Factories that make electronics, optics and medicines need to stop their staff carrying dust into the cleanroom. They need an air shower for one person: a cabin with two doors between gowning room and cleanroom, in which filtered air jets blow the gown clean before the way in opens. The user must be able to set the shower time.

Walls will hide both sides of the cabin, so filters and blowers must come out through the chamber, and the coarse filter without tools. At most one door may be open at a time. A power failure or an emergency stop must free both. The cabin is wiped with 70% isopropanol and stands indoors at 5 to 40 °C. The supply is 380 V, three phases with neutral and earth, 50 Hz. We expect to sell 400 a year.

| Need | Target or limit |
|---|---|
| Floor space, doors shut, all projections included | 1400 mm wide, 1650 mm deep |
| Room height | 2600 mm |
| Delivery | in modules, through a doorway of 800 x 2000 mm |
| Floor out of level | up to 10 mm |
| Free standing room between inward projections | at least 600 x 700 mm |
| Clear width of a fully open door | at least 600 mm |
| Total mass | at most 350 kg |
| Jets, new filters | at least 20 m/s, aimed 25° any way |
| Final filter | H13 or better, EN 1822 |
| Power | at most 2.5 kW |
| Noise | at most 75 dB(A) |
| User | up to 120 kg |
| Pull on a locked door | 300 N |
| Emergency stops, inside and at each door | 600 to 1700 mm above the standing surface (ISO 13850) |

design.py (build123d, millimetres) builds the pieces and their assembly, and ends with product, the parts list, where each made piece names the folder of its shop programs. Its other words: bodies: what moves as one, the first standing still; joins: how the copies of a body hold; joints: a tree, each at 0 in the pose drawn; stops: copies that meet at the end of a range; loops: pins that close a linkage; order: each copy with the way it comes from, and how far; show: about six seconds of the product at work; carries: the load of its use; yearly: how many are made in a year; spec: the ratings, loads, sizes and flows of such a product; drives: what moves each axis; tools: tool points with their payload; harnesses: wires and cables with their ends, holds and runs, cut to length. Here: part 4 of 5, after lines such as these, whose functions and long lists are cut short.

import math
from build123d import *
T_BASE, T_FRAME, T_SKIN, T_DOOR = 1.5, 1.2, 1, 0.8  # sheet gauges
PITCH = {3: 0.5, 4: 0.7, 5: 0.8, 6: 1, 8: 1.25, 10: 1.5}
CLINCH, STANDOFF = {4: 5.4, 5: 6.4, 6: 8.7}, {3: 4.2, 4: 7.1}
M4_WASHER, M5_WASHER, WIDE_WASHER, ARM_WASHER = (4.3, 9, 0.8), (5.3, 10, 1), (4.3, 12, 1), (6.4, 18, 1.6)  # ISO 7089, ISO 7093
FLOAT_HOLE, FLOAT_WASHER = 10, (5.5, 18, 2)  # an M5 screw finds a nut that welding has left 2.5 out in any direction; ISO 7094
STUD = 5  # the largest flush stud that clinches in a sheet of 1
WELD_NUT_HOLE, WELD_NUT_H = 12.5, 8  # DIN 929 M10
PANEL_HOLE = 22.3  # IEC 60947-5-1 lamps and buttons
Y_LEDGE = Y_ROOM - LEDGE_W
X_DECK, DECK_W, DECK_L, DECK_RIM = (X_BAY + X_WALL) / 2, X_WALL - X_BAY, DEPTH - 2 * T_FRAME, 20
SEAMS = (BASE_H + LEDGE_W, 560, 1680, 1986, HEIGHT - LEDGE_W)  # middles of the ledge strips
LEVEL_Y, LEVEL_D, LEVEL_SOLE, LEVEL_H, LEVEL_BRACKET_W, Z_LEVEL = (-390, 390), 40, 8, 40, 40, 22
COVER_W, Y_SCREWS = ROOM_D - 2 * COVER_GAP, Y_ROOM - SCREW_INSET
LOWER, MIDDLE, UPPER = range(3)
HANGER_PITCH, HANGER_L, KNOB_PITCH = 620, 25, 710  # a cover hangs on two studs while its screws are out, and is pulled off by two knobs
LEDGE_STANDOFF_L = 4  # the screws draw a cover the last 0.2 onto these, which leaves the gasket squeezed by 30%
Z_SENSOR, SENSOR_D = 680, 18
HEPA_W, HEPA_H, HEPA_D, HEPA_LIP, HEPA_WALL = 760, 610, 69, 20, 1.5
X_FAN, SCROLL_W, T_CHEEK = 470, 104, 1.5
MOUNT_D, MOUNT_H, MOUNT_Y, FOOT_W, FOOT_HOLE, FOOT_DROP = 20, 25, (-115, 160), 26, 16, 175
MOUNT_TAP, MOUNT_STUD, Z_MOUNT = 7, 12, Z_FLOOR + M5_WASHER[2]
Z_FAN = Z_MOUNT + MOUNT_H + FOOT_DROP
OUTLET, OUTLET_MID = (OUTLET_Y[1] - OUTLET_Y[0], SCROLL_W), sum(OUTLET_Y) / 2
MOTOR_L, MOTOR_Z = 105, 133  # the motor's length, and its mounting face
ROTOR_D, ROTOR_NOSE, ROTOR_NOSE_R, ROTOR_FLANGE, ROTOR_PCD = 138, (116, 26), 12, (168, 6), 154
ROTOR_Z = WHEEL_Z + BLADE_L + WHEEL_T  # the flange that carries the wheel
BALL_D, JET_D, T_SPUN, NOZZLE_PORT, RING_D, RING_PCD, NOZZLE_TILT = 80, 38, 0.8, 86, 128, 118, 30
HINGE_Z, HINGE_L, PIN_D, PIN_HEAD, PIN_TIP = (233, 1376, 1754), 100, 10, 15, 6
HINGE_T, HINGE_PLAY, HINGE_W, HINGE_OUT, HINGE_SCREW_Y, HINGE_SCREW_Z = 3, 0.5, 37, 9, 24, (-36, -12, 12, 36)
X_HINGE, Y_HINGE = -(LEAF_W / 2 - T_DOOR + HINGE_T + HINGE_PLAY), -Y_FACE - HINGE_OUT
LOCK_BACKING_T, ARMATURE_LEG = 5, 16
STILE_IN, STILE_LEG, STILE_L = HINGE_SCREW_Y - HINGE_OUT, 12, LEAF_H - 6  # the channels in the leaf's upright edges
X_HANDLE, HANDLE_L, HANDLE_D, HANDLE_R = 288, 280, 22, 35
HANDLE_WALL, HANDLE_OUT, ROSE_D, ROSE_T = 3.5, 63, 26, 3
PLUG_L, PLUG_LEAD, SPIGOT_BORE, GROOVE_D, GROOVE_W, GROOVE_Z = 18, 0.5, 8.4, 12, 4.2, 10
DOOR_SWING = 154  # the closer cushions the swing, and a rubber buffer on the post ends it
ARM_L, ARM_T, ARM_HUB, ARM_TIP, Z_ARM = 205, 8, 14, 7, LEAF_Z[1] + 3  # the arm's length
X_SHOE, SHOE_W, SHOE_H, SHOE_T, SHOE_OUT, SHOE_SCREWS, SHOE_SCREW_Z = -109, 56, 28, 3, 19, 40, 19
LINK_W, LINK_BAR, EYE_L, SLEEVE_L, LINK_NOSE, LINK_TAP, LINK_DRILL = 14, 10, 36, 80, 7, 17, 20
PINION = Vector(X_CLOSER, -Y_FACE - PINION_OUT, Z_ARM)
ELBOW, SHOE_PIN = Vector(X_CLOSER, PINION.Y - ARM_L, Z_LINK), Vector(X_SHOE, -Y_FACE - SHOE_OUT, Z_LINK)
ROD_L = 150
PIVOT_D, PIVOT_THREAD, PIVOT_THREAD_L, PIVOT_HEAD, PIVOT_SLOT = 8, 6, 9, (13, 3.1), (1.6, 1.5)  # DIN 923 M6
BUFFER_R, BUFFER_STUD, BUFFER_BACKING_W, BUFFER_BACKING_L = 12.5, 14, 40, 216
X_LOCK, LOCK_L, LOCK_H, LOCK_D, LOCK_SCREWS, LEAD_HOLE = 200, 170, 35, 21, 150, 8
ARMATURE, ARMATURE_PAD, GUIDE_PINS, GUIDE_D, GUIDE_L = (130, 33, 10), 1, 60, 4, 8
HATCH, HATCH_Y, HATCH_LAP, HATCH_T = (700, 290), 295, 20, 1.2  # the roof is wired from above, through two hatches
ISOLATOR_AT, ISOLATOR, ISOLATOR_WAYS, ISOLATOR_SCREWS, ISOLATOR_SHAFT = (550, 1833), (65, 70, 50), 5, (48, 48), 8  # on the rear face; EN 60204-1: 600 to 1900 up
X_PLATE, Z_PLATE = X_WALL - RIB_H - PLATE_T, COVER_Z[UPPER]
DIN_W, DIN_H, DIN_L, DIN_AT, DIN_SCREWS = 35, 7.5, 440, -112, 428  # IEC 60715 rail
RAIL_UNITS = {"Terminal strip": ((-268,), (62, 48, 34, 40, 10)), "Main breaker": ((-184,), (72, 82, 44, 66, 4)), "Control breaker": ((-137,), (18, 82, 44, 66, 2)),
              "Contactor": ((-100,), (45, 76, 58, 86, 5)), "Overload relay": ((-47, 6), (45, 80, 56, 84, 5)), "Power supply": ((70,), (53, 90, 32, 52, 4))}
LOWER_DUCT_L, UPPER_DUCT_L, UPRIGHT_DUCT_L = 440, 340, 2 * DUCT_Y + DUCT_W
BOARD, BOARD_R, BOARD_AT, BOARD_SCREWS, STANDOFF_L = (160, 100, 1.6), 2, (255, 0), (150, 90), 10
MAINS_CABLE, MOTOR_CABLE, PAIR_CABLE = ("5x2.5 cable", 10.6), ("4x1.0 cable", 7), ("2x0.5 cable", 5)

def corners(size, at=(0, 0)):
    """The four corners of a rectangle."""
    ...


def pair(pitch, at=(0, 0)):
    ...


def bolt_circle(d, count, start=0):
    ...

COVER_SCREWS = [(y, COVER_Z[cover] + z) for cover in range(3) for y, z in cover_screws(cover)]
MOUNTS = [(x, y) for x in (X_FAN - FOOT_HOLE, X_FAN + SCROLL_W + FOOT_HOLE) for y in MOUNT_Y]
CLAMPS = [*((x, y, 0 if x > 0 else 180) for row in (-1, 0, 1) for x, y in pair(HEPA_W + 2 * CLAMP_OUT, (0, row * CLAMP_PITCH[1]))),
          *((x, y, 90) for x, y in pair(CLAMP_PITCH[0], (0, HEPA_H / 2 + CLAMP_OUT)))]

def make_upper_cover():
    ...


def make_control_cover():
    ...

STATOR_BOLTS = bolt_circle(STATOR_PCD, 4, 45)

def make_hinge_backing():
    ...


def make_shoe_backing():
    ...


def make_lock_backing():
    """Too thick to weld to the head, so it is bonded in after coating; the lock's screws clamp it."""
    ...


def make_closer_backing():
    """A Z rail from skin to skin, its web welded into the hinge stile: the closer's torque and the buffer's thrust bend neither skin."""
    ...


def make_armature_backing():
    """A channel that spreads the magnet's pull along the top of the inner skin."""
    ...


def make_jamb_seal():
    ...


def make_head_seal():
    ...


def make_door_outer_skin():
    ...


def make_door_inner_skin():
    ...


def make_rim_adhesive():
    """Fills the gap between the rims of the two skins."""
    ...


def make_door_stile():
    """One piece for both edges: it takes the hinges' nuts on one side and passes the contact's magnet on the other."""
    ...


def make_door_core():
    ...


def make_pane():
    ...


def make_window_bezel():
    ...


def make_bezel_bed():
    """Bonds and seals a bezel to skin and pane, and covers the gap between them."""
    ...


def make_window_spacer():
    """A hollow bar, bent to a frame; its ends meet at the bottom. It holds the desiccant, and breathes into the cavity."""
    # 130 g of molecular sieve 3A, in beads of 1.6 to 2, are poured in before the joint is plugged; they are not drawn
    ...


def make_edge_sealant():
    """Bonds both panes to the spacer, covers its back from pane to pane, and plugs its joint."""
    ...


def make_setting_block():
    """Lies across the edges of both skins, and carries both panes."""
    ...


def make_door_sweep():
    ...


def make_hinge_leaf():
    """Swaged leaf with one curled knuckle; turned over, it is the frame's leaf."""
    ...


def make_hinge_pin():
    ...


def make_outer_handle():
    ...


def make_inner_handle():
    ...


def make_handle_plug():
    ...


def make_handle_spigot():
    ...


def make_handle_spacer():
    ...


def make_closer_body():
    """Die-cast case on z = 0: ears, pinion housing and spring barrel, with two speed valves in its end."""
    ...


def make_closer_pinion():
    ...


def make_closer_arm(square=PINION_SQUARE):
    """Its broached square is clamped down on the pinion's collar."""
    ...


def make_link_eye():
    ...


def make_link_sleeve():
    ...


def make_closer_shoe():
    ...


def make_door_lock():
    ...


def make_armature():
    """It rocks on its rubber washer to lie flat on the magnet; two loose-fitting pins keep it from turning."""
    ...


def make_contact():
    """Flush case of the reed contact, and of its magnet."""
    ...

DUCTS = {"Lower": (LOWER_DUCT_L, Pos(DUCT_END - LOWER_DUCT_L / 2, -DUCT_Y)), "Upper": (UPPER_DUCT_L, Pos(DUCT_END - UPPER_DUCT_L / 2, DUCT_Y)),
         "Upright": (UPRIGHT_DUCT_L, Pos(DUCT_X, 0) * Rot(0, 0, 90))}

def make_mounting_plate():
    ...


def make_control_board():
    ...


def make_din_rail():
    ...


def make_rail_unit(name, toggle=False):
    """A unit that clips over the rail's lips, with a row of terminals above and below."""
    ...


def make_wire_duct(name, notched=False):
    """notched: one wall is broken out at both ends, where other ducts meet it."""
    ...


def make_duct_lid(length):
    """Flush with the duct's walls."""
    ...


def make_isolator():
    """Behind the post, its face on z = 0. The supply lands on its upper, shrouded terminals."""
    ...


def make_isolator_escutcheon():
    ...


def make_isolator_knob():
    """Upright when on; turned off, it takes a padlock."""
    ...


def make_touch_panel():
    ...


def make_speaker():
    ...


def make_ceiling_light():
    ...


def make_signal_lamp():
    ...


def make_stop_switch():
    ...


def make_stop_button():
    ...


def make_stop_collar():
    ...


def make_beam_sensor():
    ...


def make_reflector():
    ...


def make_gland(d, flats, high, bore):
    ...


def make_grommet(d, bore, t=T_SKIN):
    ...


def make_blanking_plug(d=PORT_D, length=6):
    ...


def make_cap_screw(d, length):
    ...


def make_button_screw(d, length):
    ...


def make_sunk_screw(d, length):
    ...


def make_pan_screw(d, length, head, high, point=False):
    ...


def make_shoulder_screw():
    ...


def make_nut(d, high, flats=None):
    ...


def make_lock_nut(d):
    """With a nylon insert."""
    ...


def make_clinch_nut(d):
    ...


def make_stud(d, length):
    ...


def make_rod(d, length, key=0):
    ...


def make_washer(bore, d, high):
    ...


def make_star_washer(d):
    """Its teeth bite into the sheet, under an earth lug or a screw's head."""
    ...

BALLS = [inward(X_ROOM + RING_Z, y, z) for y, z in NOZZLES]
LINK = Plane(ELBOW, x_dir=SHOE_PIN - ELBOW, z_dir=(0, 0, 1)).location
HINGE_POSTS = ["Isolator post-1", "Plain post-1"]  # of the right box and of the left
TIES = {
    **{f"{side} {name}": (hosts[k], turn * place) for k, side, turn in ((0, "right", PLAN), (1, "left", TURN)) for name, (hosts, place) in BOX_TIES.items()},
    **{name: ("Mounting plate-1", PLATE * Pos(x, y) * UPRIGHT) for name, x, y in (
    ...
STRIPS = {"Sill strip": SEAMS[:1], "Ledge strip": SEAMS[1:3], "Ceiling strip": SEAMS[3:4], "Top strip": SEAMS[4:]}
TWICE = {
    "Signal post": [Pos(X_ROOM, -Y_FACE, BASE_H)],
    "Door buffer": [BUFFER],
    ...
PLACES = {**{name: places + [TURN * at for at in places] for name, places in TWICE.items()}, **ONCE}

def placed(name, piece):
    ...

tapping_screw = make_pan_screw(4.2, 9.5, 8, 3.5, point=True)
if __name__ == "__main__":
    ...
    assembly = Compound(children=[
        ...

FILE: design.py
        *placed("Frame washer", make_washer(*FLOAT_WASHER)),  # Frame washer
        *placed("Frame screw", make_cap_screw(5, 12)),  # Frame screw
        *placed("Shoe backing", make_shoe_backing()),  # Shoe backing
        *placed("Shoe nut", make_clinch_nut(5)),  # Shoe nut
        *placed("Lock backing", make_lock_backing()),  # Lock backing
        *placed("Jamb seal", make_jamb_seal()),  # Jamb seal
        *placed("Head seal", make_head_seal()),  # Head seal
        *placed("Door outer skin", make_door_outer_skin()),  # Door outer skin
        *placed("Door inner skin", make_door_inner_skin()),  # Door inner skin
        *placed("Rim adhesive", make_rim_adhesive()),  # Rim adhesive
        *placed("Door stile", make_door_stile()),  # Door stile
        *placed("Stile nut", make_clinch_nut(4)),  # Stile nut
        *placed("Door core", make_door_core()),  # Door core
        *placed("Pane", make_pane()),  # Pane
        *placed("Window bezel", make_window_bezel()),  # Window bezel
        *placed("Window spacer", make_window_spacer()),  # Window spacer
        *placed("Edge sealant", make_edge_sealant()),  # Edge sealant
        *placed("Setting block", make_setting_block()),  # Setting block
        *placed("Bezel bed", make_bezel_bed()),  # Bezel bed
        *placed("Door sweep", make_door_sweep()),  # Door sweep
        *placed("Hinge leaf", make_hinge_leaf()),  # Hinge leaf
        *placed("Hinge backing", make_hinge_backing()),  # Hinge backing
        *placed("Hinge nut", make_clinch_nut(4)),  # Hinge nut
        *placed("Hinge screw", make_sunk_screw(4, 8)),  # Hinge screw
        *placed("Hinge pin", make_hinge_pin()),  # Hinge pin
        *placed("Hinge washer", make_washer(PIN_D + 0.2, 16, 2 * HINGE_PLAY)),  # Hinge washer
        *placed("Outer handle", make_outer_handle()),  # Outer handle
        *placed("Inner handle", make_inner_handle()),  # Inner handle
        *placed("Handle plug", make_handle_plug()),  # Handle plug
        *placed("Handle spigot", make_handle_spigot()),  # Handle spigot
        *placed("Handle spacer", make_handle_spacer()),  # Handle spacer
        *placed("Handle bolt", make_cap_screw(8, 70)),  # Handle bolt
        *placed("Handle set screw", make_rod(4, 5, key=2)),  # Handle set screw
        *placed("Closer backing", make_closer_backing()),  # Closer backing
        *placed("Closer nut", make_clinch_nut(5)),  # Closer nut
        *placed("Closer body", make_closer_body()),  # Closer body
        *placed("Closer pinion", make_closer_pinion()),  # Closer pinion
        *placed("Closer screw", make_button_screw(5, 16)),  # Closer screw
        *placed("Closer arm", make_closer_arm()),  # Closer arm
        *placed("Arm washer", make_washer(*ARM_WASHER)),  # Arm washer
        *placed("Arm screw", make_button_screw(6, 12)),  # Arm screw
        *placed("Link eye", make_link_eye()),  # Link eye
        *placed("Link sleeve", make_link_sleeve()),  # Link sleeve
        *placed("Link rod", make_rod(6, ROD_L)),  # Link rod
        *placed("Link nut", make_nut(6, 3)),  # Link nut
        *placed("Pivot screw", make_shoulder_screw()),  # Pivot screw
        *placed("Pivot nut", make_nut(PIVOT_THREAD, 3)),  # Pivot nut
        *placed("Closer shoe", make_closer_shoe()),  # Closer shoe
        *placed("Shoe screw", make_button_screw(5, 10)),  # Shoe screw
        *placed("Door lock", make_door_lock()),  # Door lock
        *placed("Lock grommet", make_grommet(LEAD_HOLE, 6, T_FRAME)),  # Lock grommet
        *placed("Lock screw", make_cap_screw(4, 45)),  # Lock screw
        *placed("Armature backing", make_armature_backing()),  # Armature backing
        *placed("Armature nut", make_clinch_nut(6)),  # Armature nut
        *placed("Armature pad", make_washer(6.4, 20, ARMATURE_PAD)),  # Armature pad
        *placed("Armature", make_armature()),  # Armature
        *placed("Armature screw", make_sunk_screw(6, 20)),  # Armature screw
        *placed("Door contact", make_contact()),  # Door contact
        *placed("Contact magnet", make_contact()),  # Contact magnet

        *placed("Red lamp", make_signal_lamp()),  # Red lamp
        *placed("Green lamp", make_signal_lamp()),  # Green lamp
        *placed("Lamp nut", make_nut(22, 6, 27)),  # Lamp nut
        *placed("Ceiling light", make_ceiling_light()),  # Ceiling light
        *placed("Ceiling nut", make_clinch_nut(4)),  # Ceiling nut
        *placed("Ceiling screw", make_button_screw(4, 10)),  # Ceiling screw
        *placed("Mains gland", make_gland(20, 24, 26, MAINS_CABLE[1])),  # Mains gland
        *placed("Mains gland nut", make_nut(20, 5, 26)),  # Mains gland nut
        *placed("Top plug", make_blanking_plug()),  # Top plug
        *placed("Isolator", make_isolator()),  # Isolator
        *placed("Isolator escutcheon", make_isolator_escutcheon()),  # Isolator escutcheon
        *placed("Isolator knob", make_isolator_knob()),  # Isolator knob
        *placed("Isolator screw", make_button_screw(4, 16)),  # Isolator screw
        *placed("Control cover", make_control_cover()),  # Control cover
        *placed("Upper cover", make_upper_cover()),  # Upper cover
        *placed("Touch panel", make_touch_panel()),  # Touch panel
        *placed("Bezel nut", make_clinch_nut(4)),  # Bezel nut
        *placed("Bezel screw", make_button_screw(4, 10)),  # Bezel screw
        *placed("Speaker", make_speaker()),  # Speaker
        *placed("Speaker stud", make_stud(4, 10)),  # Speaker stud
        *placed("Speaker nut", make_lock_nut(4)),  # Speaker nut
        *placed("Stop collar", make_stop_collar()),  # Stop collar
        *placed("Stop switch", make_stop_switch()),  # Stop switch
        *placed("Stop button", make_stop_button()),  # Stop button
        *placed("Stop nut", make_nut(22, 6, 27)),  # Stop nut
        *placed("Panel plug", make_blanking_plug(PANEL_HOLE)),  # Panel plug
        *placed("Beam sensor", make_beam_sensor()),  # Beam sensor
        *placed("Sensor nut", make_nut(SENSOR_D, 4, 24)),  # Sensor nut
        *placed("Reflector", make_reflector()),  # Reflector
        *placed("Mounting plate", make_mounting_plate()),  # Mounting plate
        *placed("Plate nut", make_clinch_nut(5)),  # Plate nut
        *placed("Plate washer", make_washer(*FLOAT_WASHER)),  # Plate washer
        *placed("Plate screw", make_cap_screw(5, 10)),  # Plate screw
        *placed("DIN rail", make_din_rail()),  # DIN rail
        *placed("Rail screw", tapping_screw),  # Rail screw
        *placed("Terminal strip", make_rail_unit("Terminal strip")),  # Terminal strip
        *placed("Main breaker", make_rail_unit("Main breaker", toggle=True)),  # Main breaker
        *placed("Control breaker", make_rail_unit("Control breaker", toggle=True)),  # Control breaker
        *placed("Contactor", make_rail_unit("Contactor")),  # Contactor
        *placed("Power supply", make_rail_unit("Power supply")),  # Power supply
        *placed("Overload relay", make_rail_unit("Overload relay")),  # Overload relay
        *placed("Lower duct", make_wire_duct("Lower")),  # Lower duct
        *placed("Lower duct lid", make_duct_lid(LOWER_DUCT_L)),  # Lower duct lid
        *placed("Upper duct", make_wire_duct("Upper")),  # Upper duct
        *placed("Upper duct lid", make_duct_lid(UPPER_DUCT_L)),  # Upper duct lid
        *placed("Upright duct", make_wire_duct("Upright", notched=True)),  # Upright duct
        *placed("Upright duct lid", make_duct_lid(UPRIGHT_DUCT_L)),  # Upright duct lid
        *placed("Control board", make_control_board()),  # Control board
        *placed("Standoff", make_washer(3, STANDOFF[3], STANDOFF_L)),  # Standoff
        *placed("Board screw", make_pan_screw(3, 6, 5.6, 2.4)),  # Board screw
        *placed("Earth stud", make_stud(5, 16)),  # Earth stud
        *placed("Earth washer", make_star_washer(5)),  # Earth washer
        *placed("Earth nut", make_nut(5, 4.7)),  # Earth nut
    ])


# ---------------------------------------------------------------- the product

HALVES, SIDES, DOORS = (0, 1), ("right", "left"), ("entry", "exit")
UP, DOWN, FRONT, BACK, RIGHT, LEFT = (0, 0, 1), (0, 0, -1), (0, -1, 0), (0, 1, 0), (1, 0, 0), (-1, 0, 0)
ACROSS, DOORWAY = (-X_DECK, 0, 0), (0, -1200, 0)
WHITE, STAINLESS, ZINC = "#e6e5ea paint", "stainless steel", "zinc steel"
DC01, S235, SS304 = "steel DC01", "mild steel S235", "stainless steel 304"


def of(name, half=None):
    """The copies of a piece: all, or those of one half."""
    copies = [f"{name}-{k + 1}" for k in range(len(PLACES[name]))]
    count = len(TWICE.get(name, ()))
    return copies if half is None or not count else copies[half * count:(half + 1) * count]


def turned(point, half):
    x, y, z = (round(v, 4) + 0.0 for v in point)
    return [-x, -y, z] if half else [x, y, z]


def place_of(copy):
    name, _, number = copy.rpartition("-")
    return PLACES[name][int(number) - 1]


def axis_of(copy):
    return turned(place_of(copy).z_axis.direction, 0)


def put(what, half=None, way=1, travel=40, **words):
    """Steps that put a piece's copies, a list of copies or a group. way is a direction in the first half, or 1 or -1 along each copy's own axis."""
    copies = what if isinstance(what, list) else [what] if what[0] == "@" else of(what, half)
    ways = {}
    for copy in copies:
        ways.setdefault(tuple(way * v + 0.0 for v in axis_of(copy)) if way in (1, -1) else tuple(turned(way, half)), []).append(copy)
    return [{"put": same, "from": list(direction), "travel": travel, **words} for direction, same in ways.items()]


def lead(what, half, *moves):
    """A step with several straight moves, from the place outward."""
    return [{"put": what, "path": [turned(move, half) for move in moves]}]


def reach(what, half, travel=20, rise=0):
    """Steps for what comes in by a doorway and an open side box: off along its own axis, out from behind the ledge, up or down to the opening, across to the chamber's middle and out."""
    copies = what if isinstance(what, list) else of(what, half)
    ways = {}
    for copy in copies:
        y = turned(place_of(copy).position, half)[1]
        ways.setdefault((tuple(turned(axis_of(copy), half)), -math.copysign(120, y) * (abs(y) > Y_LEDGE - 40)), []).append(copy)
    return [step for (axis, aside), same in ways.items()
            for step in lead(same, half, *(move for move in ([travel * v for v in axis], (0, aside, 0), (0, 0, rise), ACROSS, DOORWAY) if any(move)))]


def caulk(name, half=None):
    return [{"put": of(name, half), "in_place": "poured"}]


def group(name, *steps):
    return [{"group": name, "steps": sum(steps, [])}]


def join(first, second, how):
    """Joins each of the more numerous copies to its partner among the others."""
    a, b = (of(x) if isinstance(x, str) else x for x in (first, second))
    count = max(len(a), len(b))
    return [[a[k * len(a) // count], b[k * len(b) // count], how] for k in range(count)]


def on_door(name, half):
    """Of the hinges' copies, those on the leaf."""
    return of(name, half)[:len(TWICE[name]) // 2]


def on_jamb(name, half):
    return of(name, half)[len(TWICE[name]) // 2:]


def made(names, material, finish, **words):
    return {name: {"folder": name.lower().replace(" ", "_"), "material": material, "finish": finish, **words} for name in names.split(", ")}


def standard(names, size, **words):
    return {name: {"bought": size, **words} for name in names.split(", ")}


def unit(names, what, material, finish, grams, **words):
    return standard(names, what, material=material, finish=finish, grams=grams, **words)


def thread(d, start, end, pitch=None, male=False):
    return {"male": male, "d": d, "pitch": pitch or PITCH[d], "from": list(start), "to": list(end)}


def tapped(points, d, z0, z1, **words):
    return [thread(d, (*p, z0), (*p, z1), **words) for p in points]


MIDDLE_HOLE = [(0, 0)]
MOTOR = "external-rotor induction motor 380 V 3-phase 750 W 2800 rpm, 138 x 105, sealed ball bearings"
CLOSER = "hydraulic door closer EN 2, spring return, with backcheck"
HANDLE = "rotary switch handle 66 x 66, red on yellow, padlockable, with detents at on and off"
STOP = "emergency stop switch 22 mm, IP65, 1 NC, 24 V 3 A, latching, twist release"

PIECES = {
    **made("Base pan, Base channel, Floor joist, Signal post, Plain post, Isolator post, Side wall, Wall rib, Floor pan, Blower deck, Plenum deck, Top pan, Filter seat, Roof pan, "
           "Foot bracket, Lifting channel, Seat top rib, Seat side rib, Lock jamb, Hinge jamb, Frame head, Frame anchor, Door outer skin, Door stile, Closer backing", DC01, WHITE),
    **made("Conduit, Hinge backing, Shoe backing, Buffer backing", S235, WHITE),
    **made("Tread, Ceiling, Ledge strip, Lower cover, Nozzle panel, Upper cover, Control cover, Panel rib, Nozzle ball, Nozzle ring, Filter clamp, Prefilter rail, "
           "Sill strip, Ceiling strip, Top strip, Sill clamp, Handle spigot, Door inner skin, Armature backing", SS304, STAINLESS),
    "Ceiling rib": made("Panel rib", SS304, STAINLESS)["Panel rib"],
    **made("Hatch lid", "aluminium 5052-H32", "aluminium"),
    **made("Lower gasket, Panel gasket, Upper gasket, HEPA gasket, Deck filler", "foam", "dark grey foam"),
    **made("Nozzle liner, Door sweep, Outlet sleeve", "rubber EPDM", "black rubber"),
    **made("Jamb seal, Head seal", "silicone", "black rubber"),
    **made("HEPA long bar, HEPA short bar, Prefilter long bar, Prefilter short bar, Handle spacer", "aluminium 6063-T6", "aluminium"),
    **made("Window spacer", "aluminium 3003-H14", "black paint"),
    **made("Inlet cheek, Back cheek, Motor bearer, Scroll, Inlet cone, Inlet guard, Sleeve bar, Wheel ring, Wheel plate, Wheel vane", DC01, ZINC),
    **made("Outlet flange", S235, ZINC),
    **made("Lock backing", S235, ZINC, threads=tapped(pair(LOCK_SCREWS), 4, 0, LOCK_BACKING_T)),
    **made("Window bezel", "aluminium 5052-H32", "#0a0a0c paint"),
    **made("Hinge leaf, Hinge pin", SS304, "blackened steel"),
    **made("Outer handle", SS304, "chrome"),
    **made("Inner handle", SS304, "chrome", threads=[thread(4, (HANDLE_D / 2, y, GROOVE_Z), (HANDLE_D / 2 - HANDLE_WALL, y, GROOVE_Z)) for y, _ in pair(HANDLE_L)]),
    **made("Handle plug", SS304, STAINLESS, threads=tapped(MIDDLE_HOLE, 8, 0, PLUG_L)),
    **made("Closer arm", "structural steel S355", "#565b63 paint", threads=tapped([(ARM_L, 0)], PIVOT_THREAD, 0, ARM_T)),
    **made("Closer shoe", DC01, "#565b63 paint", threads=tapped([(0, -SHOE_OUT)], PIVOT_THREAD, 0, SHOE_T)),
    **{name: made(name, S235, "#565b63 paint", threads=[thread(6, (end, 0, LINK_BAR / 2), (end - LINK_TAP, 0, LINK_BAR / 2))])[name]
       for name, end in (("Link eye", EYE_L - LINK_NOSE), ("Link sleeve", SLEEVE_L - LINK_NOSE))},
    **made("Mounting plate", "galvanised steel DX51D", ZINC),
    **made("Control board", "FR4", "green plastic"),

    # The covers' knobs and the screws of hinges, handles, closers, locks, inlet cones and sleeves are fitted with thread locker
    **standard("Floor screw, Rail screw", "TAPPING 4.2x9.5"),
    **standard("Cone screw", "ISO7380 M4x8"),
    **standard("Isolator screw", "ISO7380 M4x16", finish=STAINLESS),
    **standard("Cover screw, Nozzle screw, Ceiling screw, Bezel screw, Hatch screw, Roof screw", "ISO7380 M4x10", finish=STAINLESS),
    **standard("Ledge standoff", f"STANDOFF M4x{LEDGE_STANDOFF_L}"),
    **standard("Ceiling nut, Bezel nut, Stile nut, Hinge nut, Hatch nut, Roof nut, Cone nut", "CLINCH M4"),
    **standard("Deck nut, Flange nut, Anchor nut, Shoe nut, Closer nut, Plate nut", "CLINCH M5"),
    **standard("Armature nut", "CLINCH M6"),
    **standard("Nozzle nut, Speaker nut, Box nut", "ISO10511 M4", finish=STAINLESS),
    **standard("Earth nut, Box earth nut, Roof earth nut", "ISO4032 M5"),
    **standard("Clamp nut", "ISO4032 M5", finish=STAINLESS),
    **standard("Cover knob", "DIN466 M5", finish=STAINLESS),
    **standard("Wing nut", "DIN315 M4", finish=STAINLESS),
    **standard("Pivot nut, Link nut", "ISO4035 M6"),
    **standard("Rail stud, Speaker stud", "STUD M4x10", finish=STAINLESS),
    **standard("Earth stud, Box earth stud, Roof earth stud", "STUD M5x16"),
    **standard("Box stud", "STUD M4x12"),
    **standard("Mount stud", "STUD M5x8"),
    **standard("Clamp stud", "STUD M5x16", finish=STAINLESS),
    **standard("Knob stud", "STUD M5x12", finish=STAINLESS),
    **standard("Hanger stud", f"STUD M5x{HANGER_L}", finish=STAINLESS),
    **standard("Standoff", f"STANDOFF M3x{STANDOFF_L}"),
    **standard("Board screw", "ISO7045 M3x6"),
    **standard("Lock screw", "ISO4762 M4x45"),
    **standard("Wheel screw", "ISO4762 M5x8"),
    **standard("Plate screw", "ISO4762 M5x10"),
    **standard("Frame screw", "ISO4762 M5x12"),
    **standard("Handle bolt", "ISO4762 M8x70"),
    **standard("Sleeve bolt", "ISO4017 M5x12"),
    **standard("Mount nut", "ISO7040 M5"),
    **standard("Buffer nut", "ISO7040 M6"),
    **standard("Stator bolt", "ISO4017 M6x12"),
    **standard("Hinge screw", "ISO10642 M4x8"),
    **standard("Armature screw", "ISO10642 M6x20"),
    **standard("Shoe screw", "ISO7380 M5x10", finish=STAINLESS),
    **standard("Closer screw", "ISO7380 M5x16", finish=STAINLESS),
    **standard("Arm screw", "ISO7380 M6x12"),
    **standard("Mount washer", "ISO7089 M5"),
    **standard("Box washer", "ISO7089 M4"),
    **standard("Handle set screw", "ISO4026 M4x5"),
    **standard("Link rod", f"ROD M6x{ROD_L}", finish="blackened steel"),
    **standard("Deck gland, Stop gland", "GLAND M12"),
    **standard("Deck gland nut, Stop gland nut", "ISO4035 M12x1.5", finish=STAINLESS),

    **unit("Motor stator", MOTOR, "steel", "aluminium", 4700, threads=tapped(STATOR_BOLTS, 6, MOTOR_Z, MOTOR_Z - 12)),
    **unit("Motor rotor", MOTOR, "steel", "black paint", 3300, threads=tapped(bolt_circle(ROTOR_PCD, 4), 5, ROTOR_Z, ROTOR_Z + ROTOR_FLANGE[1])),
    **unit("Rubber mount", "anti-vibration mount 20 x 25, M5 x 12 male and M5 x 7 female", "rubber NR", "black rubber", 22,
           threads=tapped(MIDDLE_HOLE, STUD, 0, MOUNT_TAP) + tapped(MIDDLE_HOLE, STUD, MOUNT_H, MOUNT_H + MOUNT_STUD, male=True)),
    **unit("Door buffer", "domed buffer 25 x 12.5 with a stud M6 x 14, 90 Shore A", "rubber PU", "#e6e5ea rubber", 10, threads=tapped(MIDDLE_HOLE, 6, 0, -BUFFER_STUD, male=True)),
    **unit("Thumb screw", "knurled thumb screw DIN 464 M4 x 10", SS304, STAINLESS, 8, threads=tapped(MIDDLE_HOLE, 4, 0, -10, male=True)),
    **unit("Floor washer, Roof washer", "wide washer ISO 7093, 4.3 x 12 x 1", "steel", ZINC, 0.8),
    **unit("Cover washer", "stainless wide washer ISO 7093, 4.3 x 12 x 1", SS304, STAINLESS, 0.8),
    **unit("Arm washer", "wide washer ISO 7093, 6.4 x 18 x 1.6", "steel", ZINC, 2.8),
    **unit("Frame washer, Plate washer", "extra wide washer ISO 7094, 5.5 x 18 x 2", "steel", ZINC, 3.6),
    **unit("Box spacer", "steel spacer 4.3 x 7 x 3", "steel", ZINC, 0.6),
    **unit("Sleeve spacer", "steel spacer 5.3 x 8 x 2.5", "steel", ZINC, 0.6),
    **unit("Motor terminal box", "motor terminal box 60 x 70 x 36, 400 V 12 A, with a gland and an S-coded M12 connector", "PA6", "black plastic", 95),
    **unit("Foot nut, Lifting nut", "hexagon weld nut DIN 929 M10", "steel", WHITE, 9, threads=tapped(MIDDLE_HOLE, 10, -1, WELD_NUT_H)),
    **unit("Levelling foot", "levelling foot M10 x 32, sole 40, with a hexagon socket", "steel", ZINC, 80, threads=tapped(MIDDLE_HOLE, 10, LEVEL_SOLE, LEVEL_H, male=True)),
    **unit("Prefilter mesh", "galvanised welded wire mesh 50 x 50 x 1.2, cut to 623 x 253", "galvanised steel", ZINC, 62),
    **unit("HEPA filter pack", "H14 mini-pleat glass paper filter media pack 757 x 607 x 50", "paper", "white paper", 1700),
    **unit("Prefilter pad", "G4 washable nonwoven filter media 623 x 253 x 6", "felt", "white felt", 45),
    **unit("Door core", "paper honeycomb core 38.4 thick, cut to size", "card", "#b8976a paper", 900),
    **unit("Pane", "toughened glass 4 mm, 436 x 1262, corners R44, ground edges", "glass", "#9db3a5 clear glass", 5490),
    **standard("Face caulking, Chamber caulking, Seat caulking, Bezel bed", "neutral-cure silicone sealant, from the cartridge", material="silicone", finish="#e6e5ea plastic"),
    **standard("Rim adhesive, Mitre sealant", "two-part polyurethane adhesive and sealant, from the cartridge", material="rubber PU", finish="#e6e5ea plastic"),
    **standard("Edge sealant", "two-part polyurethane sealant for insulating glass, from the cartridge", material="rubber PU", finish="black rubber"),
    **unit("Setting block", "glazing block 80 x 40 x 2", "PVC", "black plastic", 9),
    **unit("Hinge washer", "bronze thrust washer 10.2 x 16 x 1", "bronze", "bronze", 1),
    **unit("Closer body", CLOSER, "aluminium", "#aab2ba paint", 750),
    **unit("Closer pinion", CLOSER, "steel", "blackened steel", 120, threads=tapped(MIDDLE_HOLE, 6, ARM_T - 0.3, -12)),
    **unit("Pivot screw", "shoulder screw DIN 923 M6 x 10", "steel", ZINC, 9, threads=tapped(MIDDLE_HOLE, PIVOT_THREAD, 0, -PIVOT_THREAD_L, male=True)),
    **unit("Door lock", "electromagnetic lock 1800 N, 24 V 0.2 A, free without current", "steel", "aluminium", 750),
    **unit("Armature", "armature plate 130 x 33 x 10 of the door magnet", "steel", ZINC, 330),
    **unit("Armature pad", "rubber washer 6.4 x 20 x 1", "rubber", "black rubber", 1),
    **unit("Door contact", "flush reed door switch 24 V 0.1 A, with leads of 3 m", "ABS", "black plastic", 8),
    **unit("Contact magnet", "flush cased magnet 40 x 16", "ABS", "black plastic", 10),
    **unit("Red lamp", "LED signal lamp 22 mm, red, 24 V 0.5 W", "PC", "#5a0f12 plastic", 20, threads=tapped(MIDDLE_HOLE, 22, 0, -16, pitch=1, male=True)),
    **unit("Green lamp", "LED signal lamp 22 mm, green, 24 V 0.5 W", "PC", "#0f4a35 plastic", 20, threads=tapped(MIDDLE_HOLE, 22, 0, -16, pitch=1, male=True)),
    **unit("Lamp nut, Stop nut", "panel nut M22 x 1", "PA6", "black plastic", 2, threads=tapped(MIDDLE_HOLE, 22, 0, 6, pitch=1)),
    **unit("Stop switch", STOP, "PA6", "black plastic", 35, threads=tapped(MIDDLE_HOLE, 22, 0, -16, pitch=1, male=True)),
    **unit("Stop button", STOP, "PA6", "#7d120c plastic", 20),
    **unit("Stop collar", "yellow guard collar 74 for a 22 mm button", "ABS", "#e8c468 plastic", 15),
    **unit("Beam sensor", "retro-reflective infrared sensor M18, PNP, light-on, 24 V 0.5 W", "PBT", "black plastic", 30, threads=tapped(MIDDLE_HOLE, SENSOR_D, 0, -26, pitch=1, male=True)),
    **unit("Sensor nut", "thin nut M18 x 1", "PA6", "black plastic", 2, threads=tapped(MIDDLE_HOLE, SENSOR_D, 0, 4, pitch=1)),
    **unit("Reflector", "self-adhesive prism reflector 60 x 40", "acrylic", "#c9443a plastic", 14),
    **unit("Touch panel", "touch panel with display, 24 V 2 W, RS-485", "ABS", "#30343a plastic", 220),
    **unit("Speaker", "loudspeaker 68 mm, 8 ohm 2 W", "steel", "black paint", 110),
    **unit("Ceiling light", "sealed LED panel light 170 x 320, 24 V 12 W", "aluminium", "white plastic", 420),
    **unit("DIN rail", f"top-hat rail 35 x 7.5 x {DIN_L}", "steel", ZINC, 150),
    **unit("Terminal strip", "rail terminal blocks 2.5 mm2, 10 ways, four of them earth", "PA6", "grey plastic", 110),
    **unit("Isolator", "main switch and isolator, 4 poles, 400 V 25 A, with terminal shrouds and a through terminal for earth", "PA6", "dark grey plastic", 190,
           threads=tapped(corners(ISOLATOR_SCREWS), 4, 0, 10)),
    **unit("Isolator escutcheon", HANDLE, "PA6", "#e8c468 plastic", 28),
    **unit("Isolator knob", HANDLE, "PA6", "#a3170f plastic", 32),
    **unit("Main breaker", "circuit breaker, 4 poles, 400 V C10", "PA6", "white plastic", 440),
    **unit("Control breaker", "circuit breaker, 1 pole and neutral, 230 V C2", "PA6", "white plastic", 110),
    **unit("Contactor", "contactor, 3 poles and 1 NO auxiliary contact, 400 V 9 A AC-3, coil 24 V DC", "PA6", "dark grey plastic", 480),
    **unit("Overload relay", "thermal overload relay 1.6 to 2.5 A on a rail base", "PA6", "grey plastic", 220),
    **unit("Power supply", "rail power supply 220 V to 24 V 60 W", "PC", "dark grey plastic", 190),
    **{piece: words for name, (length, _) in DUCTS.items()
       for piece, words in unit(f"{name} duct, {name} duct lid", f"slotted wiring duct 25 x 40 x {length} with lid", "PVC", "grey plastic", length // 9).items()},
    **unit("Stator washer", "serrated lock washer DIN 6798 A 6.4", "steel", ZINC, 0.4),
    **unit("Earth washer, Box earth washer, Roof earth washer, Wheel washer", "serrated lock washer DIN 6798 A 5.3", "steel", ZINC, 0.3),
    **unit("Tie mount", "self-adhesive cable tie mount 20 x 20", "PA6", "white plastic", 1),
    **unit("Conduit bush", "ribbed push-in end bush for conduit 20", "TPE", "black plastic", 2),
    **unit("Deck plug, Test plug, Lifting plug", "ribbed blanking plug for a hole of 12", "TPE", "white plastic", 1),
    **unit("Mains gland", "cable gland M20 x 1.5", "PA6", "grey plastic", 12, threads=tapped(MIDDLE_HOLE, 20, 0, -8, pitch=1.5, male=True)),
    **unit("Mains gland nut", "gland lock nut M20 x 1.5", "PA6", "grey plastic", 2, threads=tapped(MIDDLE_HOLE, 20, 0, 5, pitch=1.5)),
    **unit("Roof grommet", "rubber grommet for a hole of 32, bore 26", "rubber", "black rubber", 3),
    **unit("Head grommet", "rubber grommet for a hole of 20, bore 15", "rubber", "black rubber", 2),
    **unit("Lock grommet", "rubber grommet for a hole of 8, bore 6", "rubber", "black rubber", 0.4),
    **unit("Panel plug", "ribbed blanking plug for a hole of 22", "TPE", "grey plastic", 1),
    **unit("Anchor plug, Top plug", "ribbed blanking plug for a hole of 20", "TPE", "white plastic", 1),
}

PLATE_RIBS = of("Wall rib", 0)[-2:]
DECKS = ("Floor pan", "Blower deck", "Plenum deck", "Top pan")
COVERS = ["Lower cover-1", "Nozzle panel-1", "Control cover-1", "Lower cover-2", "Nozzle panel-2", "Upper cover-1"]


def posts_of(half):
    return of("Signal post", half) + [HINGE_POSTS[half]]


def strips_of(half):
    """From the floor up."""
    return [copy for name in STRIPS for copy in of(name, half)]


def ledge_of(y, z, half):
    """The copy whose ledge carries the standoff at (y, z)."""
    if abs(y) == Y_SCREWS:
        return posts_of(half)[y > 0]
    return strips_of(half)[min(range(len(SEAMS)), key=lambda k: abs(SEAMS[k] - z))]


def half_joins(h):
    strips, anchors = strips_of(h), of("Frame anchor", h)
    return [
        *join(of("Ledge standoff", h), [ledge_of(y, z, h) for y, z in COVER_SCREWS], "press"),
        *join(strips[:3] + strips[4:], [of(deck, h)[0] for deck in DECKS], "weld"),
        *join(of("Deck filler", h), [of(deck, h)[0] for deck in DECKS[1:]], "glue"),
        *join(anchors, of("Lock jamb", h) + of("Hinge jamb", h), "weld"),
        *(j for bar in of("HEPA short bar", h) for j in join(of("HEPA long bar", h), [bar], "glue")),
        *join(of("Closer backing", h), of("Door stile", h)[:1], "weld"),
        *join(of("Stile nut", h), of("Door stile", h)[:1], "press"),
        *join(of("Face caulking", h), of("Signal post", h) + [HINGE_POSTS[1 - h]], "glue"),
        *join(of("Bezel bed", h), of("Door outer skin", h) + of("Door inner skin", h), "glue"),
    ]


JOINS = [
    # laps are spot welded, butts and tees are stitched by TIG, thick to thin 3:1 at most; the silicone on the decks' laps in the clean plenum and round the conduits is not drawn
    *(j for a, b in (
        ("Base channel", "Base pan"), ("Foot bracket", "Base channel"), *(("Floor joist", [copy]) for copy in of("Base pan") + of("Base channel")),
        ("Buffer backing", HINGE_POSTS), ("Ceiling rib", "Ceiling"), ("Motor bearer", "Back cheek"),
        ("Wall rib", "Side wall"), ("Filter seat", "Side wall"), ("Filter seat", "Blower deck"),
        *((deck, "Side wall") for deck in DECKS),
        ("Foot nut", "Foot bracket"), ("Lifting nut", "Lifting channel"), ("Lifting channel", "Top pan"), ("Seat top rib", "Filter seat"), ("Seat side rib", "Filter seat"),
        *((piece, post) for piece in (*DECKS, "Side wall", "Filter seat", *STRIPS) for post in ("Signal post", HINGE_POSTS)),
        ("Conduit", "Blower deck"), ("Conduit", "Plenum deck"), ("Ceiling", "Roof pan"), ("Panel rib", "Nozzle panel"),
        ("Scroll", "Inlet cheek"), ("Scroll", "Back cheek"), ("Outlet flange", "Scroll"), ("Outlet flange", "Inlet cheek"), ("Outlet flange", "Back cheek"),
        ("Wheel vane", "Wheel plate"), ("Wheel vane", "Wheel ring"),
        ("Frame head", "Lock jamb"), ("Frame head", "Hinge jamb"), ("Shoe backing", "Frame head"),
        ("Hinge backing", "Hinge jamb"), ("Door stile", "Door outer skin"), ("Closer backing", "Door outer skin"), ("Armature backing", "Door inner skin"), ("Handle plug", "Outer handle"),
    ) for j in join(a, b, "weld")),
    # clinch nuts, studs and standoffs hold by the sheet's cold flow, not by interference, and are of the hard kind where the sheet is stainless
    *(j for a, b in (
        ("Deck nut", "Blower deck"), ("Ceiling nut", "Ceiling"), ("Bezel nut", "Control cover"), ("Speaker stud", "Control cover"), ("Rail stud", "Lower cover"),
        ("Clamp stud", "Filter seat"), ("Mount stud", "Floor pan"), ("Box earth stud", "Plenum deck"), ("Earth stud", "Mounting plate"), ("Standoff", "Mounting plate"),
        ("Anchor plug", "Floor pan"), ("Top plug", ["Top pan-2"]), ("Deck plug", ["Plenum deck-2"]), ("Conduit bush", "Conduit"),
        ("Lifting plug", "Top pan"), ("Test plug", "Blower deck"), ("Closer nut", "Closer backing"), ("Armature nut", "Armature backing"),
        ("Flange nut", "Outlet flange"), ("Anchor nut", "Frame anchor"), ("Hinge nut", "Hinge backing"), ("Shoe nut", "Shoe backing"),
        ("Hatch nut", "Roof pan"), ("Roof nut", "Ceiling"), ("Cone nut", "Inlet cheek"), ("Plate nut", PLATE_RIBS), ("Box stud", "Scroll"),
        ("Hanger stud", COVERS), ("Knob stud", COVERS), ("Roof earth stud", "Roof pan"), ("Panel plug", ["Nozzle panel-2"]),
    ) for j in join(a, b, "press")),
    *(j for a, b in (
        ("Tread", "Base pan"), ("Lower gasket", "Lower cover"), ("Panel gasket", "Nozzle panel"), ("Upper gasket", ["Control cover-1", "Upper cover-1"]),
        ("HEPA long bar", "HEPA filter pack"), ("HEPA short bar", "HEPA filter pack"), ("HEPA gasket", "HEPA long bar"), ("HEPA gasket", "HEPA short bar"),
        ("Prefilter long bar", "Prefilter pad"), ("Prefilter short bar", "Prefilter pad"), ("Reflector", ["Nozzle panel-2"]), ("Nozzle liner", "Nozzle ring"),
        ("Door core", "Door outer skin"), ("Door core", "Door inner skin"), ("Rim adhesive", "Door inner skin"), ("Rim adhesive", "Door outer skin"), ("Door sweep", "Door outer skin"),
        ("Edge sealant", "Window spacer"), ("Edge sealant", "Pane"), ("Setting block", "Door core"), ("Bezel bed", "Pane"), ("Bezel bed", "Window bezel"),
        ("Closer backing", "Door inner skin"), ("Contact magnet", "Door outer skin"), ("Door contact", "Lock jamb"),
        ("Jamb seal", ["Lock jamb-1", "Hinge jamb-1", "Lock jamb-2", "Hinge jamb-2"]), ("Head seal", "Frame head"), ("Lock backing", "Frame head"),
        ("Mitre sealant", "HEPA long bar"), ("Mitre sealant", "HEPA short bar"), ("Mitre sealant", "HEPA filter pack"),
        ("Seat caulking", "Filter seat"), *(("Chamber caulking", piece) for piece in ("Tread", "Ceiling", "Signal post", HINGE_POSTS)),
    ) for j in join(a, b, "glue")),
    *join("Roof grommet", "Ceiling", "snap"), *join("Head grommet", "Roof pan", "snap"), *join("Lock grommet", "Frame head", "snap"),
    *(j for name in RAIL_UNITS for j in join(name, "DIN rail", "snap")),
    *join("Tie mount", [host for host, _ in TIES.values()], "glue"),
    *(j for h in HALVES for j in half_joins(h) + join(of("Hinge pin", h), on_door("Hinge leaf", h), "rests")),
]


def mounts_on(*hosts):
    """The tie mounts on these copies."""
    return [mount for mount, (host, _) in zip(of("Tie mount"), TIES.values()) if host in hosts]


def box_mount_steps(h):
    mounts = mounts_on(*of("Side wall", h), *posts_of(h))
    return [step for mount in mounts for step in reach([mount], h, rise=min(0, round(Z_PLATE - place_of(mount).position.Z)))]


def by_hatch(copies):
    """Steps for what comes into the roof through the nearer hatch."""
    places = {copy: place_of(copy).position for copy in copies}
    return [step for copy, at in places.items() for step in lead([copy], 0, [40 * v for v in axis_of(copy)], (-at.X, math.copysign(HATCH_Y, at.Y) - at.Y, 0), (0, 0, 250))]


def nutted(name, nut, h):
    """Each of these brackets or plates is built aside with its nuts, as a group of its own name."""
    hosts, nuts = of(name, h), of(nut, h)
    each = len(nuts) // len(hosts)
    return [step for k, copy in enumerate(hosts) for step in group(copy.lower(), put([copy]), put(nuts[k * each:(k + 1) * each]))]


def put_nutted(name, h, way=1, travel=40):
    """Those groups go in along their pieces' own axes."""
    return [step for copy in of(name, h) for step in put(f"@{copy.lower()}", 0, [way * v for v in axis_of(copy)], travel)]


def foot_steps(h):
    return [*nutted("Foot bracket", "Foot nut", h),
            *group(f"{SIDES[h]} runner", put("Base channel", h), put_nutted("Foot bracket", h, travel=60)),
            *lead([f"@{SIDES[h]} runner"], h, (25, 0, 0), (0, 0, -60))]


def side_box_steps(h):
    side, strips, fillers, bars = SIDES[h], strips_of(h), of("Deck filler", h), of("Sleeve bar", h)
    ledges = posts_of(h) + strips[:-1]
    standoffs = [(copy, ledge_of(y, z, h)) for copy, (y, z) in zip(of("Ledge standoff", h), COVER_SCREWS)]
    return [
        *group(f"{side} wheel", put("Wheel plate", h), put("Wheel vane", h, LEFT, 80), put("Wheel ring", h, LEFT)),
        *nutted("Outlet flange", "Flange nut", h), *nutted("Inlet cheek", "Cone nut", h),
        *group(f"{side} scroll", put("Scroll", h), put("Box stud", h, -1)),
        *group(f"{side} blower",
               put("Back cheek", h), put("Motor bearer", h), put(f"@{side} scroll", h, LEFT, 120), put_nutted("Inlet cheek", h, -1), put_nutted("Outlet flange", h),
               put(of("Motor stator", h) + of("Motor rotor", h), h, LEFT, 160), put("Stator washer", h), put("Stator bolt", h),
               put(f"@{side} wheel", h, LEFT, 130), put("Wheel washer", h, travel=130), put("Wheel screw", h, travel=130),
               put("Inlet cone", h, LEFT), put("Inlet guard", h, LEFT), put("Cone screw", h),
               *(put(name, h) for name in ("Motor terminal box", "Box spacer", "Box washer", "Box nut")), put(mounts_on(*of("Back cheek", h)))),
        *group(f"{side} sleeve", put("Outlet sleeve", h), put("Sleeve spacer", h, -1), put(bars[::2], h, RIGHT, 80), put(bars[1::2], h, LEFT, 80)),
        *group(f"{side} seat", put("Filter seat", h), put("Clamp stud", h, -1), put("Seat top rib", h), put("Seat side rib", h)),
        *nutted("Lifting channel", "Lifting nut", h),
        *group(f"{side} top", put("Top pan", h), put_nutted("Lifting channel", h)),
        *group(f"{side} floor", put("Floor pan", h), put("Mount stud", h, -1)),
        *group(f"{side} lower deck", put("Blower deck", h), put("Deck nut", h)),
        *group(f"{side} upper deck", put("Plenum deck", h), put("Box earth stud", h, -1)),
        *(step for k, ledge in enumerate(ledges, 1) for step in group(f"{side} ledge {k}", put([ledge]), put([copy for copy, host in standoffs if host == ledge]),
                                                                    put("Buffer backing", h) * (ledge in HINGE_POSTS))),
        *(step for k, copy in enumerate(PLATE_RIBS) if not h for step in group(copy.lower(), put([copy]), put(of("Plate nut")[2 * k:2 * k + 2]))),
        *group(f"{side} box",
               put("Side wall", h), *(put(f"@{copy.lower()}" if copy in PLATE_RIBS else [copy], h, LEFT) for copy in of("Wall rib", h)),
               *(put(f"@{side} {part}", h, LEFT, 230) for part in ("floor", "lower deck", "upper deck", "seat")),
               put("Conduit", h, UP, 1700), put(f"@{side} ledge 1", h, FRONT, 120), put(f"@{side} ledge 2", h, BACK, 120), put(f"@{side} top", h, UP),
               *(put(f"@{side} ledge {k}", h, LEFT) for k in range(3, len(ledges) + 1)), put(strips[-1:], h, LEFT),
               *(lead(fillers[k:4:2], h, (0, 0, 100), (12, 0, 0), (0, aside, 0), ACROSS) for k, aside in enumerate((120, -120))), put(fillers[4:], h, UP), caulk("Seat caulking", h),
               *(reach(name, h, 100) for name in ("Box earth washer", "Conduit bush", "Test plug", "Mount washer", "Rubber mount", "Stop gland", "Stop gland nut", *(("Deck plug",) if h else ("Deck gland", "Deck gland nut")))), box_mount_steps(h),
               lead([f"@{side} blower"], h, (0, 0, 50), ACROSS), *(lead([nut], h, (0, 0, 50), (0, math.copysign(100, y), 0), ACROSS) for nut, (_, y) in zip(of("Mount nut", h), MOUNTS)),
               lead([f"@{side} sleeve"], h, (0, 170, 0), (0, 0, -30), (0, 20, 0), (0, 0, -70), ACROSS),
               *(lead([bolt], h, [20 * v for v in axis_of(bolt)], (0, math.copysign(90, at.position.Y - OUTLET_MID), 0), (0, 0, -30), ACROSS)
                 for bolt, at in zip(of("Sleeve bolt", h), TWICE["Sleeve bolt"]))),
    ]


def door_frame_steps(h):
    door = DOORS[h]
    return [
        *nutted("Shoe backing", "Shoe nut", h), *nutted("Hinge backing", "Hinge nut", h), *nutted("Frame anchor", "Anchor nut", h),
        *group(f"{door} head", put("Frame head", h), put(f"@shoe backing-{h + 1}", h, UP)),
        *group(f"{door} frame",
               put(f"@{door} head", h, UP), put("Lock jamb", h, RIGHT), put("Hinge jamb", h, LEFT), put_nutted("Hinge backing", h, travel=50),
               put_nutted("Frame anchor", h, -1), put("Lock backing", h, UP, 70), put(on_jamb("Hinge leaf", h), h, RIGHT), put(on_jamb("Hinge screw", h)),
               put("Jamb seal", h, FRONT, 70), put("Head seal", h, FRONT, 70), put("Door contact", h),
               put("Lock grommet", h), put("Door lock", h, DOWN), put("Lock screw", h, travel=50)),
    ]


def door_steps(h):
    door, stiles, along = DOORS[h], of("Door stile", h), tuple(LINK.x_axis.direction)
    return [
        *group(f"{door} pull", put("Outer handle", h), put("Handle plug", h, -1)),
        *group(f"{door} hinge stile", put(stiles[:1]), put("Stile nut", h)),
        *group(f"{door} closer plate", put("Closer backing", h), put("Closer nut", h)),
        *group(f"{door} armature plate", put("Armature backing", h), put("Armature nut", h)),
        *group(f"{door} lining", put("Door inner skin", h), put(f"@{door} armature plate", h, FRONT)),
        *group(f"{door} glazing", put("Window spacer", h), caulk("Edge sealant", h), put("Pane", h)),
        *group(f"{door} leaf",
               put("Door outer skin", h), *(put(what, h, BACK, 50) for what in (f"@{door} hinge stile", stiles[1:])),
               lead([f"@{door} closer plate"], h, (STILE_LEG, 0, 0), (0, 50, 0)), put("Door core", h, BACK, 50),
               put("Handle spacer", h, travel=50), put(f"@{door} lining", h, BACK), caulk("Rim adhesive", h),
               put("Setting block", h), put(f"@{door} glazing", h, FRONT, 50), caulk("Bezel bed", h), put("Window bezel", h),
               put("Door sweep", h, DOWN), put("Contact magnet", h), put(on_door("Hinge leaf", h), h, LEFT), put(on_door("Hinge screw", h)),
               put(f"@{door} pull", h, FRONT), put("Handle spigot", h), put("Handle bolt", h, travel=80), put("Inner handle", h), put("Handle set screw", h),
               put("Armature pad", h), put("Armature", h), put("Armature screw", h),
               put(of("Closer body", h) + of("Closer pinion", h), h, FRONT, 80), put("Closer screw", h, travel=80)),
        *put("Hinge washer", h, FRONT),
        *put(f"@{door} leaf", h, FRONT, 100, turn={"at": turned((X_HINGE, Y_HINGE, 0), h), "axis": DOWN, "angle": 90}),
        *put("Hinge pin", h, travel=115), *put("Closer arm", h, travel=20), *put("Arm washer", h), *put("Arm screw", h),
        *put("Closer shoe", h, FRONT), *put("Shoe screw", h),
        *group(f"{door} forearm", put("Link rod", h), put("Link nut", h, -1), put("Link eye", h, tuple(-v for v in along)), put("Link sleeve", h, along)),
        *put(f"@{door} forearm", h, UP), *put("Pivot screw", h, travel=25), *lead(of("Pivot nut", h), h, (0, 0, SHOE_T - PIVOT_THREAD_L - 1), (60, 0, 0)),
    ]


def hanger_steps(cover, h):
    """A cover's two hanger studs, and its knobs."""
    two = slice(2 * cover, 2 * cover + 2)
    return put(of("Hanger stud", h)[two], way=-1) + put(of("Knob stud", h)[two], way=-1) + put(of("Cover knob", h)[two])


def roof_steps(h):
    return [step for name in ("Roof washer", "Roof screw", "Roof grommet") for step in reach(name, h, rise=-220)]


def floor_steps(h):
    return [step for name in ("Floor washer", "Floor screw", "Anchor plug") for step in reach(name, h, 150)]


def filter_steps(h):
    side, clamps = SIDES[h], of("Filter clamp", h)
    long_bars, short_bars = (of(f"HEPA {kind} bar", h) for kind in ("long", "short"))
    long_rims, short_rims = (of(f"Prefilter {kind} bar", h) for kind in ("long", "short"))
    return [
        *group(f"{side} HEPA filter", put("HEPA filter pack", h),
               *(put([bar], h, way) for bar, way in zip(long_bars + short_bars, (DOWN, UP, FRONT, BACK))), caulk("Mitre sealant", h), put("HEPA gasket", h, RIGHT)),
        *lead([f"@{side} HEPA filter"], h, ACROSS, DOORWAY), *reach(clamps[-2:], h), *reach("Sill clamp", h, rise=40),
        *(step for clamp, (x, y, _) in zip(clamps[:-2], CLAMPS) for step in lead([clamp], h, (-20, 0, 0), (0, 0, HEPA_H - y - 200), (0, math.copysign(120, x), 0), ACROSS, DOORWAY)), *reach("Clamp nut", h, 90),
        *(step for ring, liner in zip(of("Nozzle ring", h), of("Nozzle liner", h)) for step in group(ring.lower(), put([ring]), put([liner], way=-1))),
        *group(f"{side} nozzle wall", put("Nozzle panel", h), put("Panel rib", h), hanger_steps(MIDDLE, h), put("Panel gasket", h),
               put("Nozzle ball", h, travel=60), put_nutted("Nozzle ring", h, travel=60), put("Nozzle screw", h), put("Nozzle nut", h),
               *([put("Reflector"), put("Panel plug")] if h else
                 [put("Beam sensor"), put("Sensor nut"), put(["Stop collar-3"]), put(["Stop switch-3", "Stop button-3"], travel=70), put(["Stop nut-3"], travel=50), put(mounts_on("Nozzle panel-1", *of("Panel rib", h)))])),
        *lead([f"@{side} nozzle wall"], h, ACROSS, DOORWAY),
        *group(f"{side} prefilter", put("Prefilter pad", h), put("Prefilter mesh", h), *(put([bar], h, way) for bar, way in zip(long_rims + short_rims, (DOWN, UP, BACK, FRONT)))),
        *group(f"{side} grille", put("Lower cover", h), put("Rail stud", h, -1), hanger_steps(LOWER, h), put("Lower gasket", h), put(f"@{side} prefilter", h, RIGHT), put("Prefilter rail", h), put("Wing nut", h)),
        *lead([f"@{side} grille"], h, ACROSS, DOORWAY),
    ]


def both(steps):
    return [step for h in HALVES for step in steps(h)]


# Weldments are coated, with their stainless pieces and threads masked, before seals, plugs and units go in; wheels are balanced on their rotors
ORDER = [
    *put("Base pan"), *put("Floor joist", travel=60), *both(foot_steps), *put("Levelling foot", way=-1, travel=50), *put("Tread"),
    *both(side_box_steps), *both(door_frame_steps),
    *group("ceiling", put("Ceiling"), put("Ceiling nut"), put("Ceiling rib"), put("Roof nut")),
    *group("roof", put("Roof pan"), put("Hatch nut"), put("Roof earth stud", way=-1), put("@ceiling", 0, DOWN, 200), put("Head grommet"),
           by_hatch(of("Roof earth washer") + mounts_on("Roof pan-1", "Ceiling-1", *of("Ceiling rib")))),
    # The cabin is built from right to left, so that nothing has to go between two fixed faces: the left box is drawn up to frames and roof, and is screwed down last, where its slots then lie.
    *put("@right box", 0, UP), *floor_steps(0),
    *both(lambda h: put(f"@{DOORS[h]} frame", h, FRONT, 100)), *reach("Frame washer", 0, 65), *reach("Frame screw", 0, 65),
    *put("@roof", 0, UP, 220), *roof_steps(0),
    *put("@left box", 0, LEFT, 100), *reach("Frame washer", 1, 65), *reach("Frame screw", 1, 65), *roof_steps(1), *floor_steps(1),
    *caulk("Face caulking"), *caulk("Chamber caulking"),
    *put("Door buffer"), *both(lambda h: reach("Buffer nut", h, 50, -80)),
    *put("Mains gland"), *reach("Mains gland nut", 0, 300), *put("Top plug"), *put("Lifting plug"),
    *reach("Isolator", 0, 50), *put(of("Isolator escutcheon") + of("Isolator knob")), *put("Isolator screw"),
    *group("switchgear",
           put("Mounting plate"), put("Standoff", way=-1), put("Earth stud", way=-1), put("Earth washer"), put("DIN rail"),
           *(put(f"{name} duct", travel=60) for name in DUCTS), put("Rail screw", travel=60), put(mounts_on("Mounting plate-1")),
           *(put(name, travel=60) for name in RAIL_UNITS), put("Control board"), put("Board screw"), put("Earth nut")),
    *lead(["@switchgear"], 0, ACROSS, (0, 0, -120), DOORWAY), *reach("Plate washer", 0), *reach("Plate screw", 0), *both(lambda h: reach("Box earth nut", h, 100)), *by_hatch(of("Roof earth nut")),

    *(step for name in DUCTS for step in lead(of(f"{name} duct lid"), 0, ACROSS, DOORWAY)),
    *put("Red lamp", travel=60), *put("Green lamp", travel=60), *both(lambda h: reach("Lamp nut", h, 50, -80)),
    *put(of("Stop collar")[:2]), *(step for k in (1, 2) for step in put([f"Stop switch-{k}", f"Stop button-{k}"], travel=70)), *both(lambda h: reach([of("Stop nut")[h]], h, 50)),
    *lead(of("Ceiling light"), 0, (0, 0, -120), DOORWAY), *lead(of("Ceiling screw"), 0, (0, 0, -120), DOORWAY),
    *put("Hatch lid"), *put("Hatch screw"),
    *both(filter_steps),
    *group("control cover",
           put("Control cover"), put("Bezel nut"), put("Speaker stud", way=-1), hanger_steps(UPPER, 0), put("Upper gasket", 0),
           put("Touch panel"), put("Bezel screw"), put("Speaker"), put("Speaker nut"), put(mounts_on("Control cover-1"))),
    *group("blank cover", put("Upper cover"), hanger_steps(UPPER, 1), put("Upper gasket", 1)),
    *both(lambda h: lead([("@control cover", "@blank cover")[h]], h, (-100, 0, 0), (0, 0, -120), ACROSS, DOORWAY)),
    *both(lambda h: lead(of("Cover washer", h), h, ACROSS, (0, 0, -30), DOORWAY)),
    *both(lambda h: lead(of("Cover screw", h) + of("Thumb screw", h), h, ACROSS, (0, 0, -30), DOORWAY)),
    *both(door_steps),
]

LEAF_PIECES = ("Door outer skin", "Door inner skin", "Rim adhesive", "Door core", "Door sweep", "Hinge pin", "Outer handle", "Inner handle",
               "Pane", "Window bezel", "Window spacer", "Edge sealant", "Setting block", "Bezel bed",
               "Handle plug", "Handle spigot", "Handle spacer", "Handle bolt", "Handle set screw", "Closer backing", "Closer body", "Closer screw",
               "Door stile", "Stile nut", "Closer nut", "Armature backing", "Armature nut", "Armature pad", "Armature", "Armature screw", "Contact magnet")
# The levelling feet and the closers' forearms are set once, and the blowers float on their mounts; none of these has a joint
BODIES, JOINTS, LOOPS, DOOR_STOPS = {"cabinet": []}, [], [], []

for h, side, door in zip(HALVES, SIDES, DOORS):
    for body, names in ((f"{door} door", LEAF_PIECES),
                        (f"{door} closer arm", ("Closer pinion", "Closer arm", "Arm washer", "Arm screw")),
                        (f"{door} closer link", ("Link eye", "Link sleeve", "Link rod", "Link nut")),
                        (f"{side} fan wheel", ("Motor rotor", "Wheel plate", "Wheel ring", "Wheel vane", "Wheel washer", "Wheel screw"))):
        BODIES[body] = [copy for name in names for copy in of(name, h)]
    BODIES[f"{door} door"] += [copy for name in ("Hinge leaf", "Hinge screw") for copy in on_door(name, h)]
    BODIES[f"{door} closer arm"] += of("Pivot screw", h)[:1]
    JOINTS += [
        # the spring that shuts the door lies inside the bought closer
        {"name": f"{door} door", "type": "hinge", "on": "cabinet", "moves": f"{door} door", "at": turned((X_HINGE, Y_HINGE, HINGE_Z[1]), h), "axis": DOWN, "range": [0, DOOR_SWING]},
        {"name": f"{door} closer", "type": "hinge", "on": f"{door} door", "moves": f"{door} closer arm", "at": turned(PINION, h), "axis": UP},
        {"name": f"{door} elbow", "type": "hinge", "on": f"{door} closer arm", "moves": f"{door} closer link", "at": turned(ELBOW, h), "axis": UP},
        {"name": f"{side} fan", "type": "hinge", "on": "cabinet", "moves": f"{side} fan wheel", "at": turned((X_FAN + SCROLL_W / 2, 0, Z_FAN), h), "axis": turned(RIGHT, h)},
    ]
    LOOPS += [{"between": [f"{door} closer link", "cabinet"], "at": turned(SHOE_PIN, h), "axis": UP}]
    DOOR_STOPS += [{"joint": f"{door} door", "at": 0, "between": of("Armature", h) + of("Door lock", h)},
                   {"joint": f"{door} door", "at": DOOR_SWING, "between": of("Closer body", h) + of("Door buffer", 1 - h)}]

# A nozzle turns without end, and tilts as far in every direction
for k, (ball, liner) in enumerate(zip(of("Nozzle ball"), both(lambda h: of("Nozzle liner", h)[:len(BALLS)])), 1):
    BODIES[f"nozzle {k}"] = [ball]
    JOINTS += [{"name": f"nozzle {k}", "type": "ball", "on": "cabinet", "moves": f"nozzle {k}", "at": turned(place_of(ball).position, 0), "axis": axis_of(ball),
                "range": {"tilt": [-NOZZLE_TILT, NOZZLE_TILT], "lean": [-NOZZLE_TILT, NOZZLE_TILT], "turn": [-180, 180]}, "holds_by": [liner, ball]}]
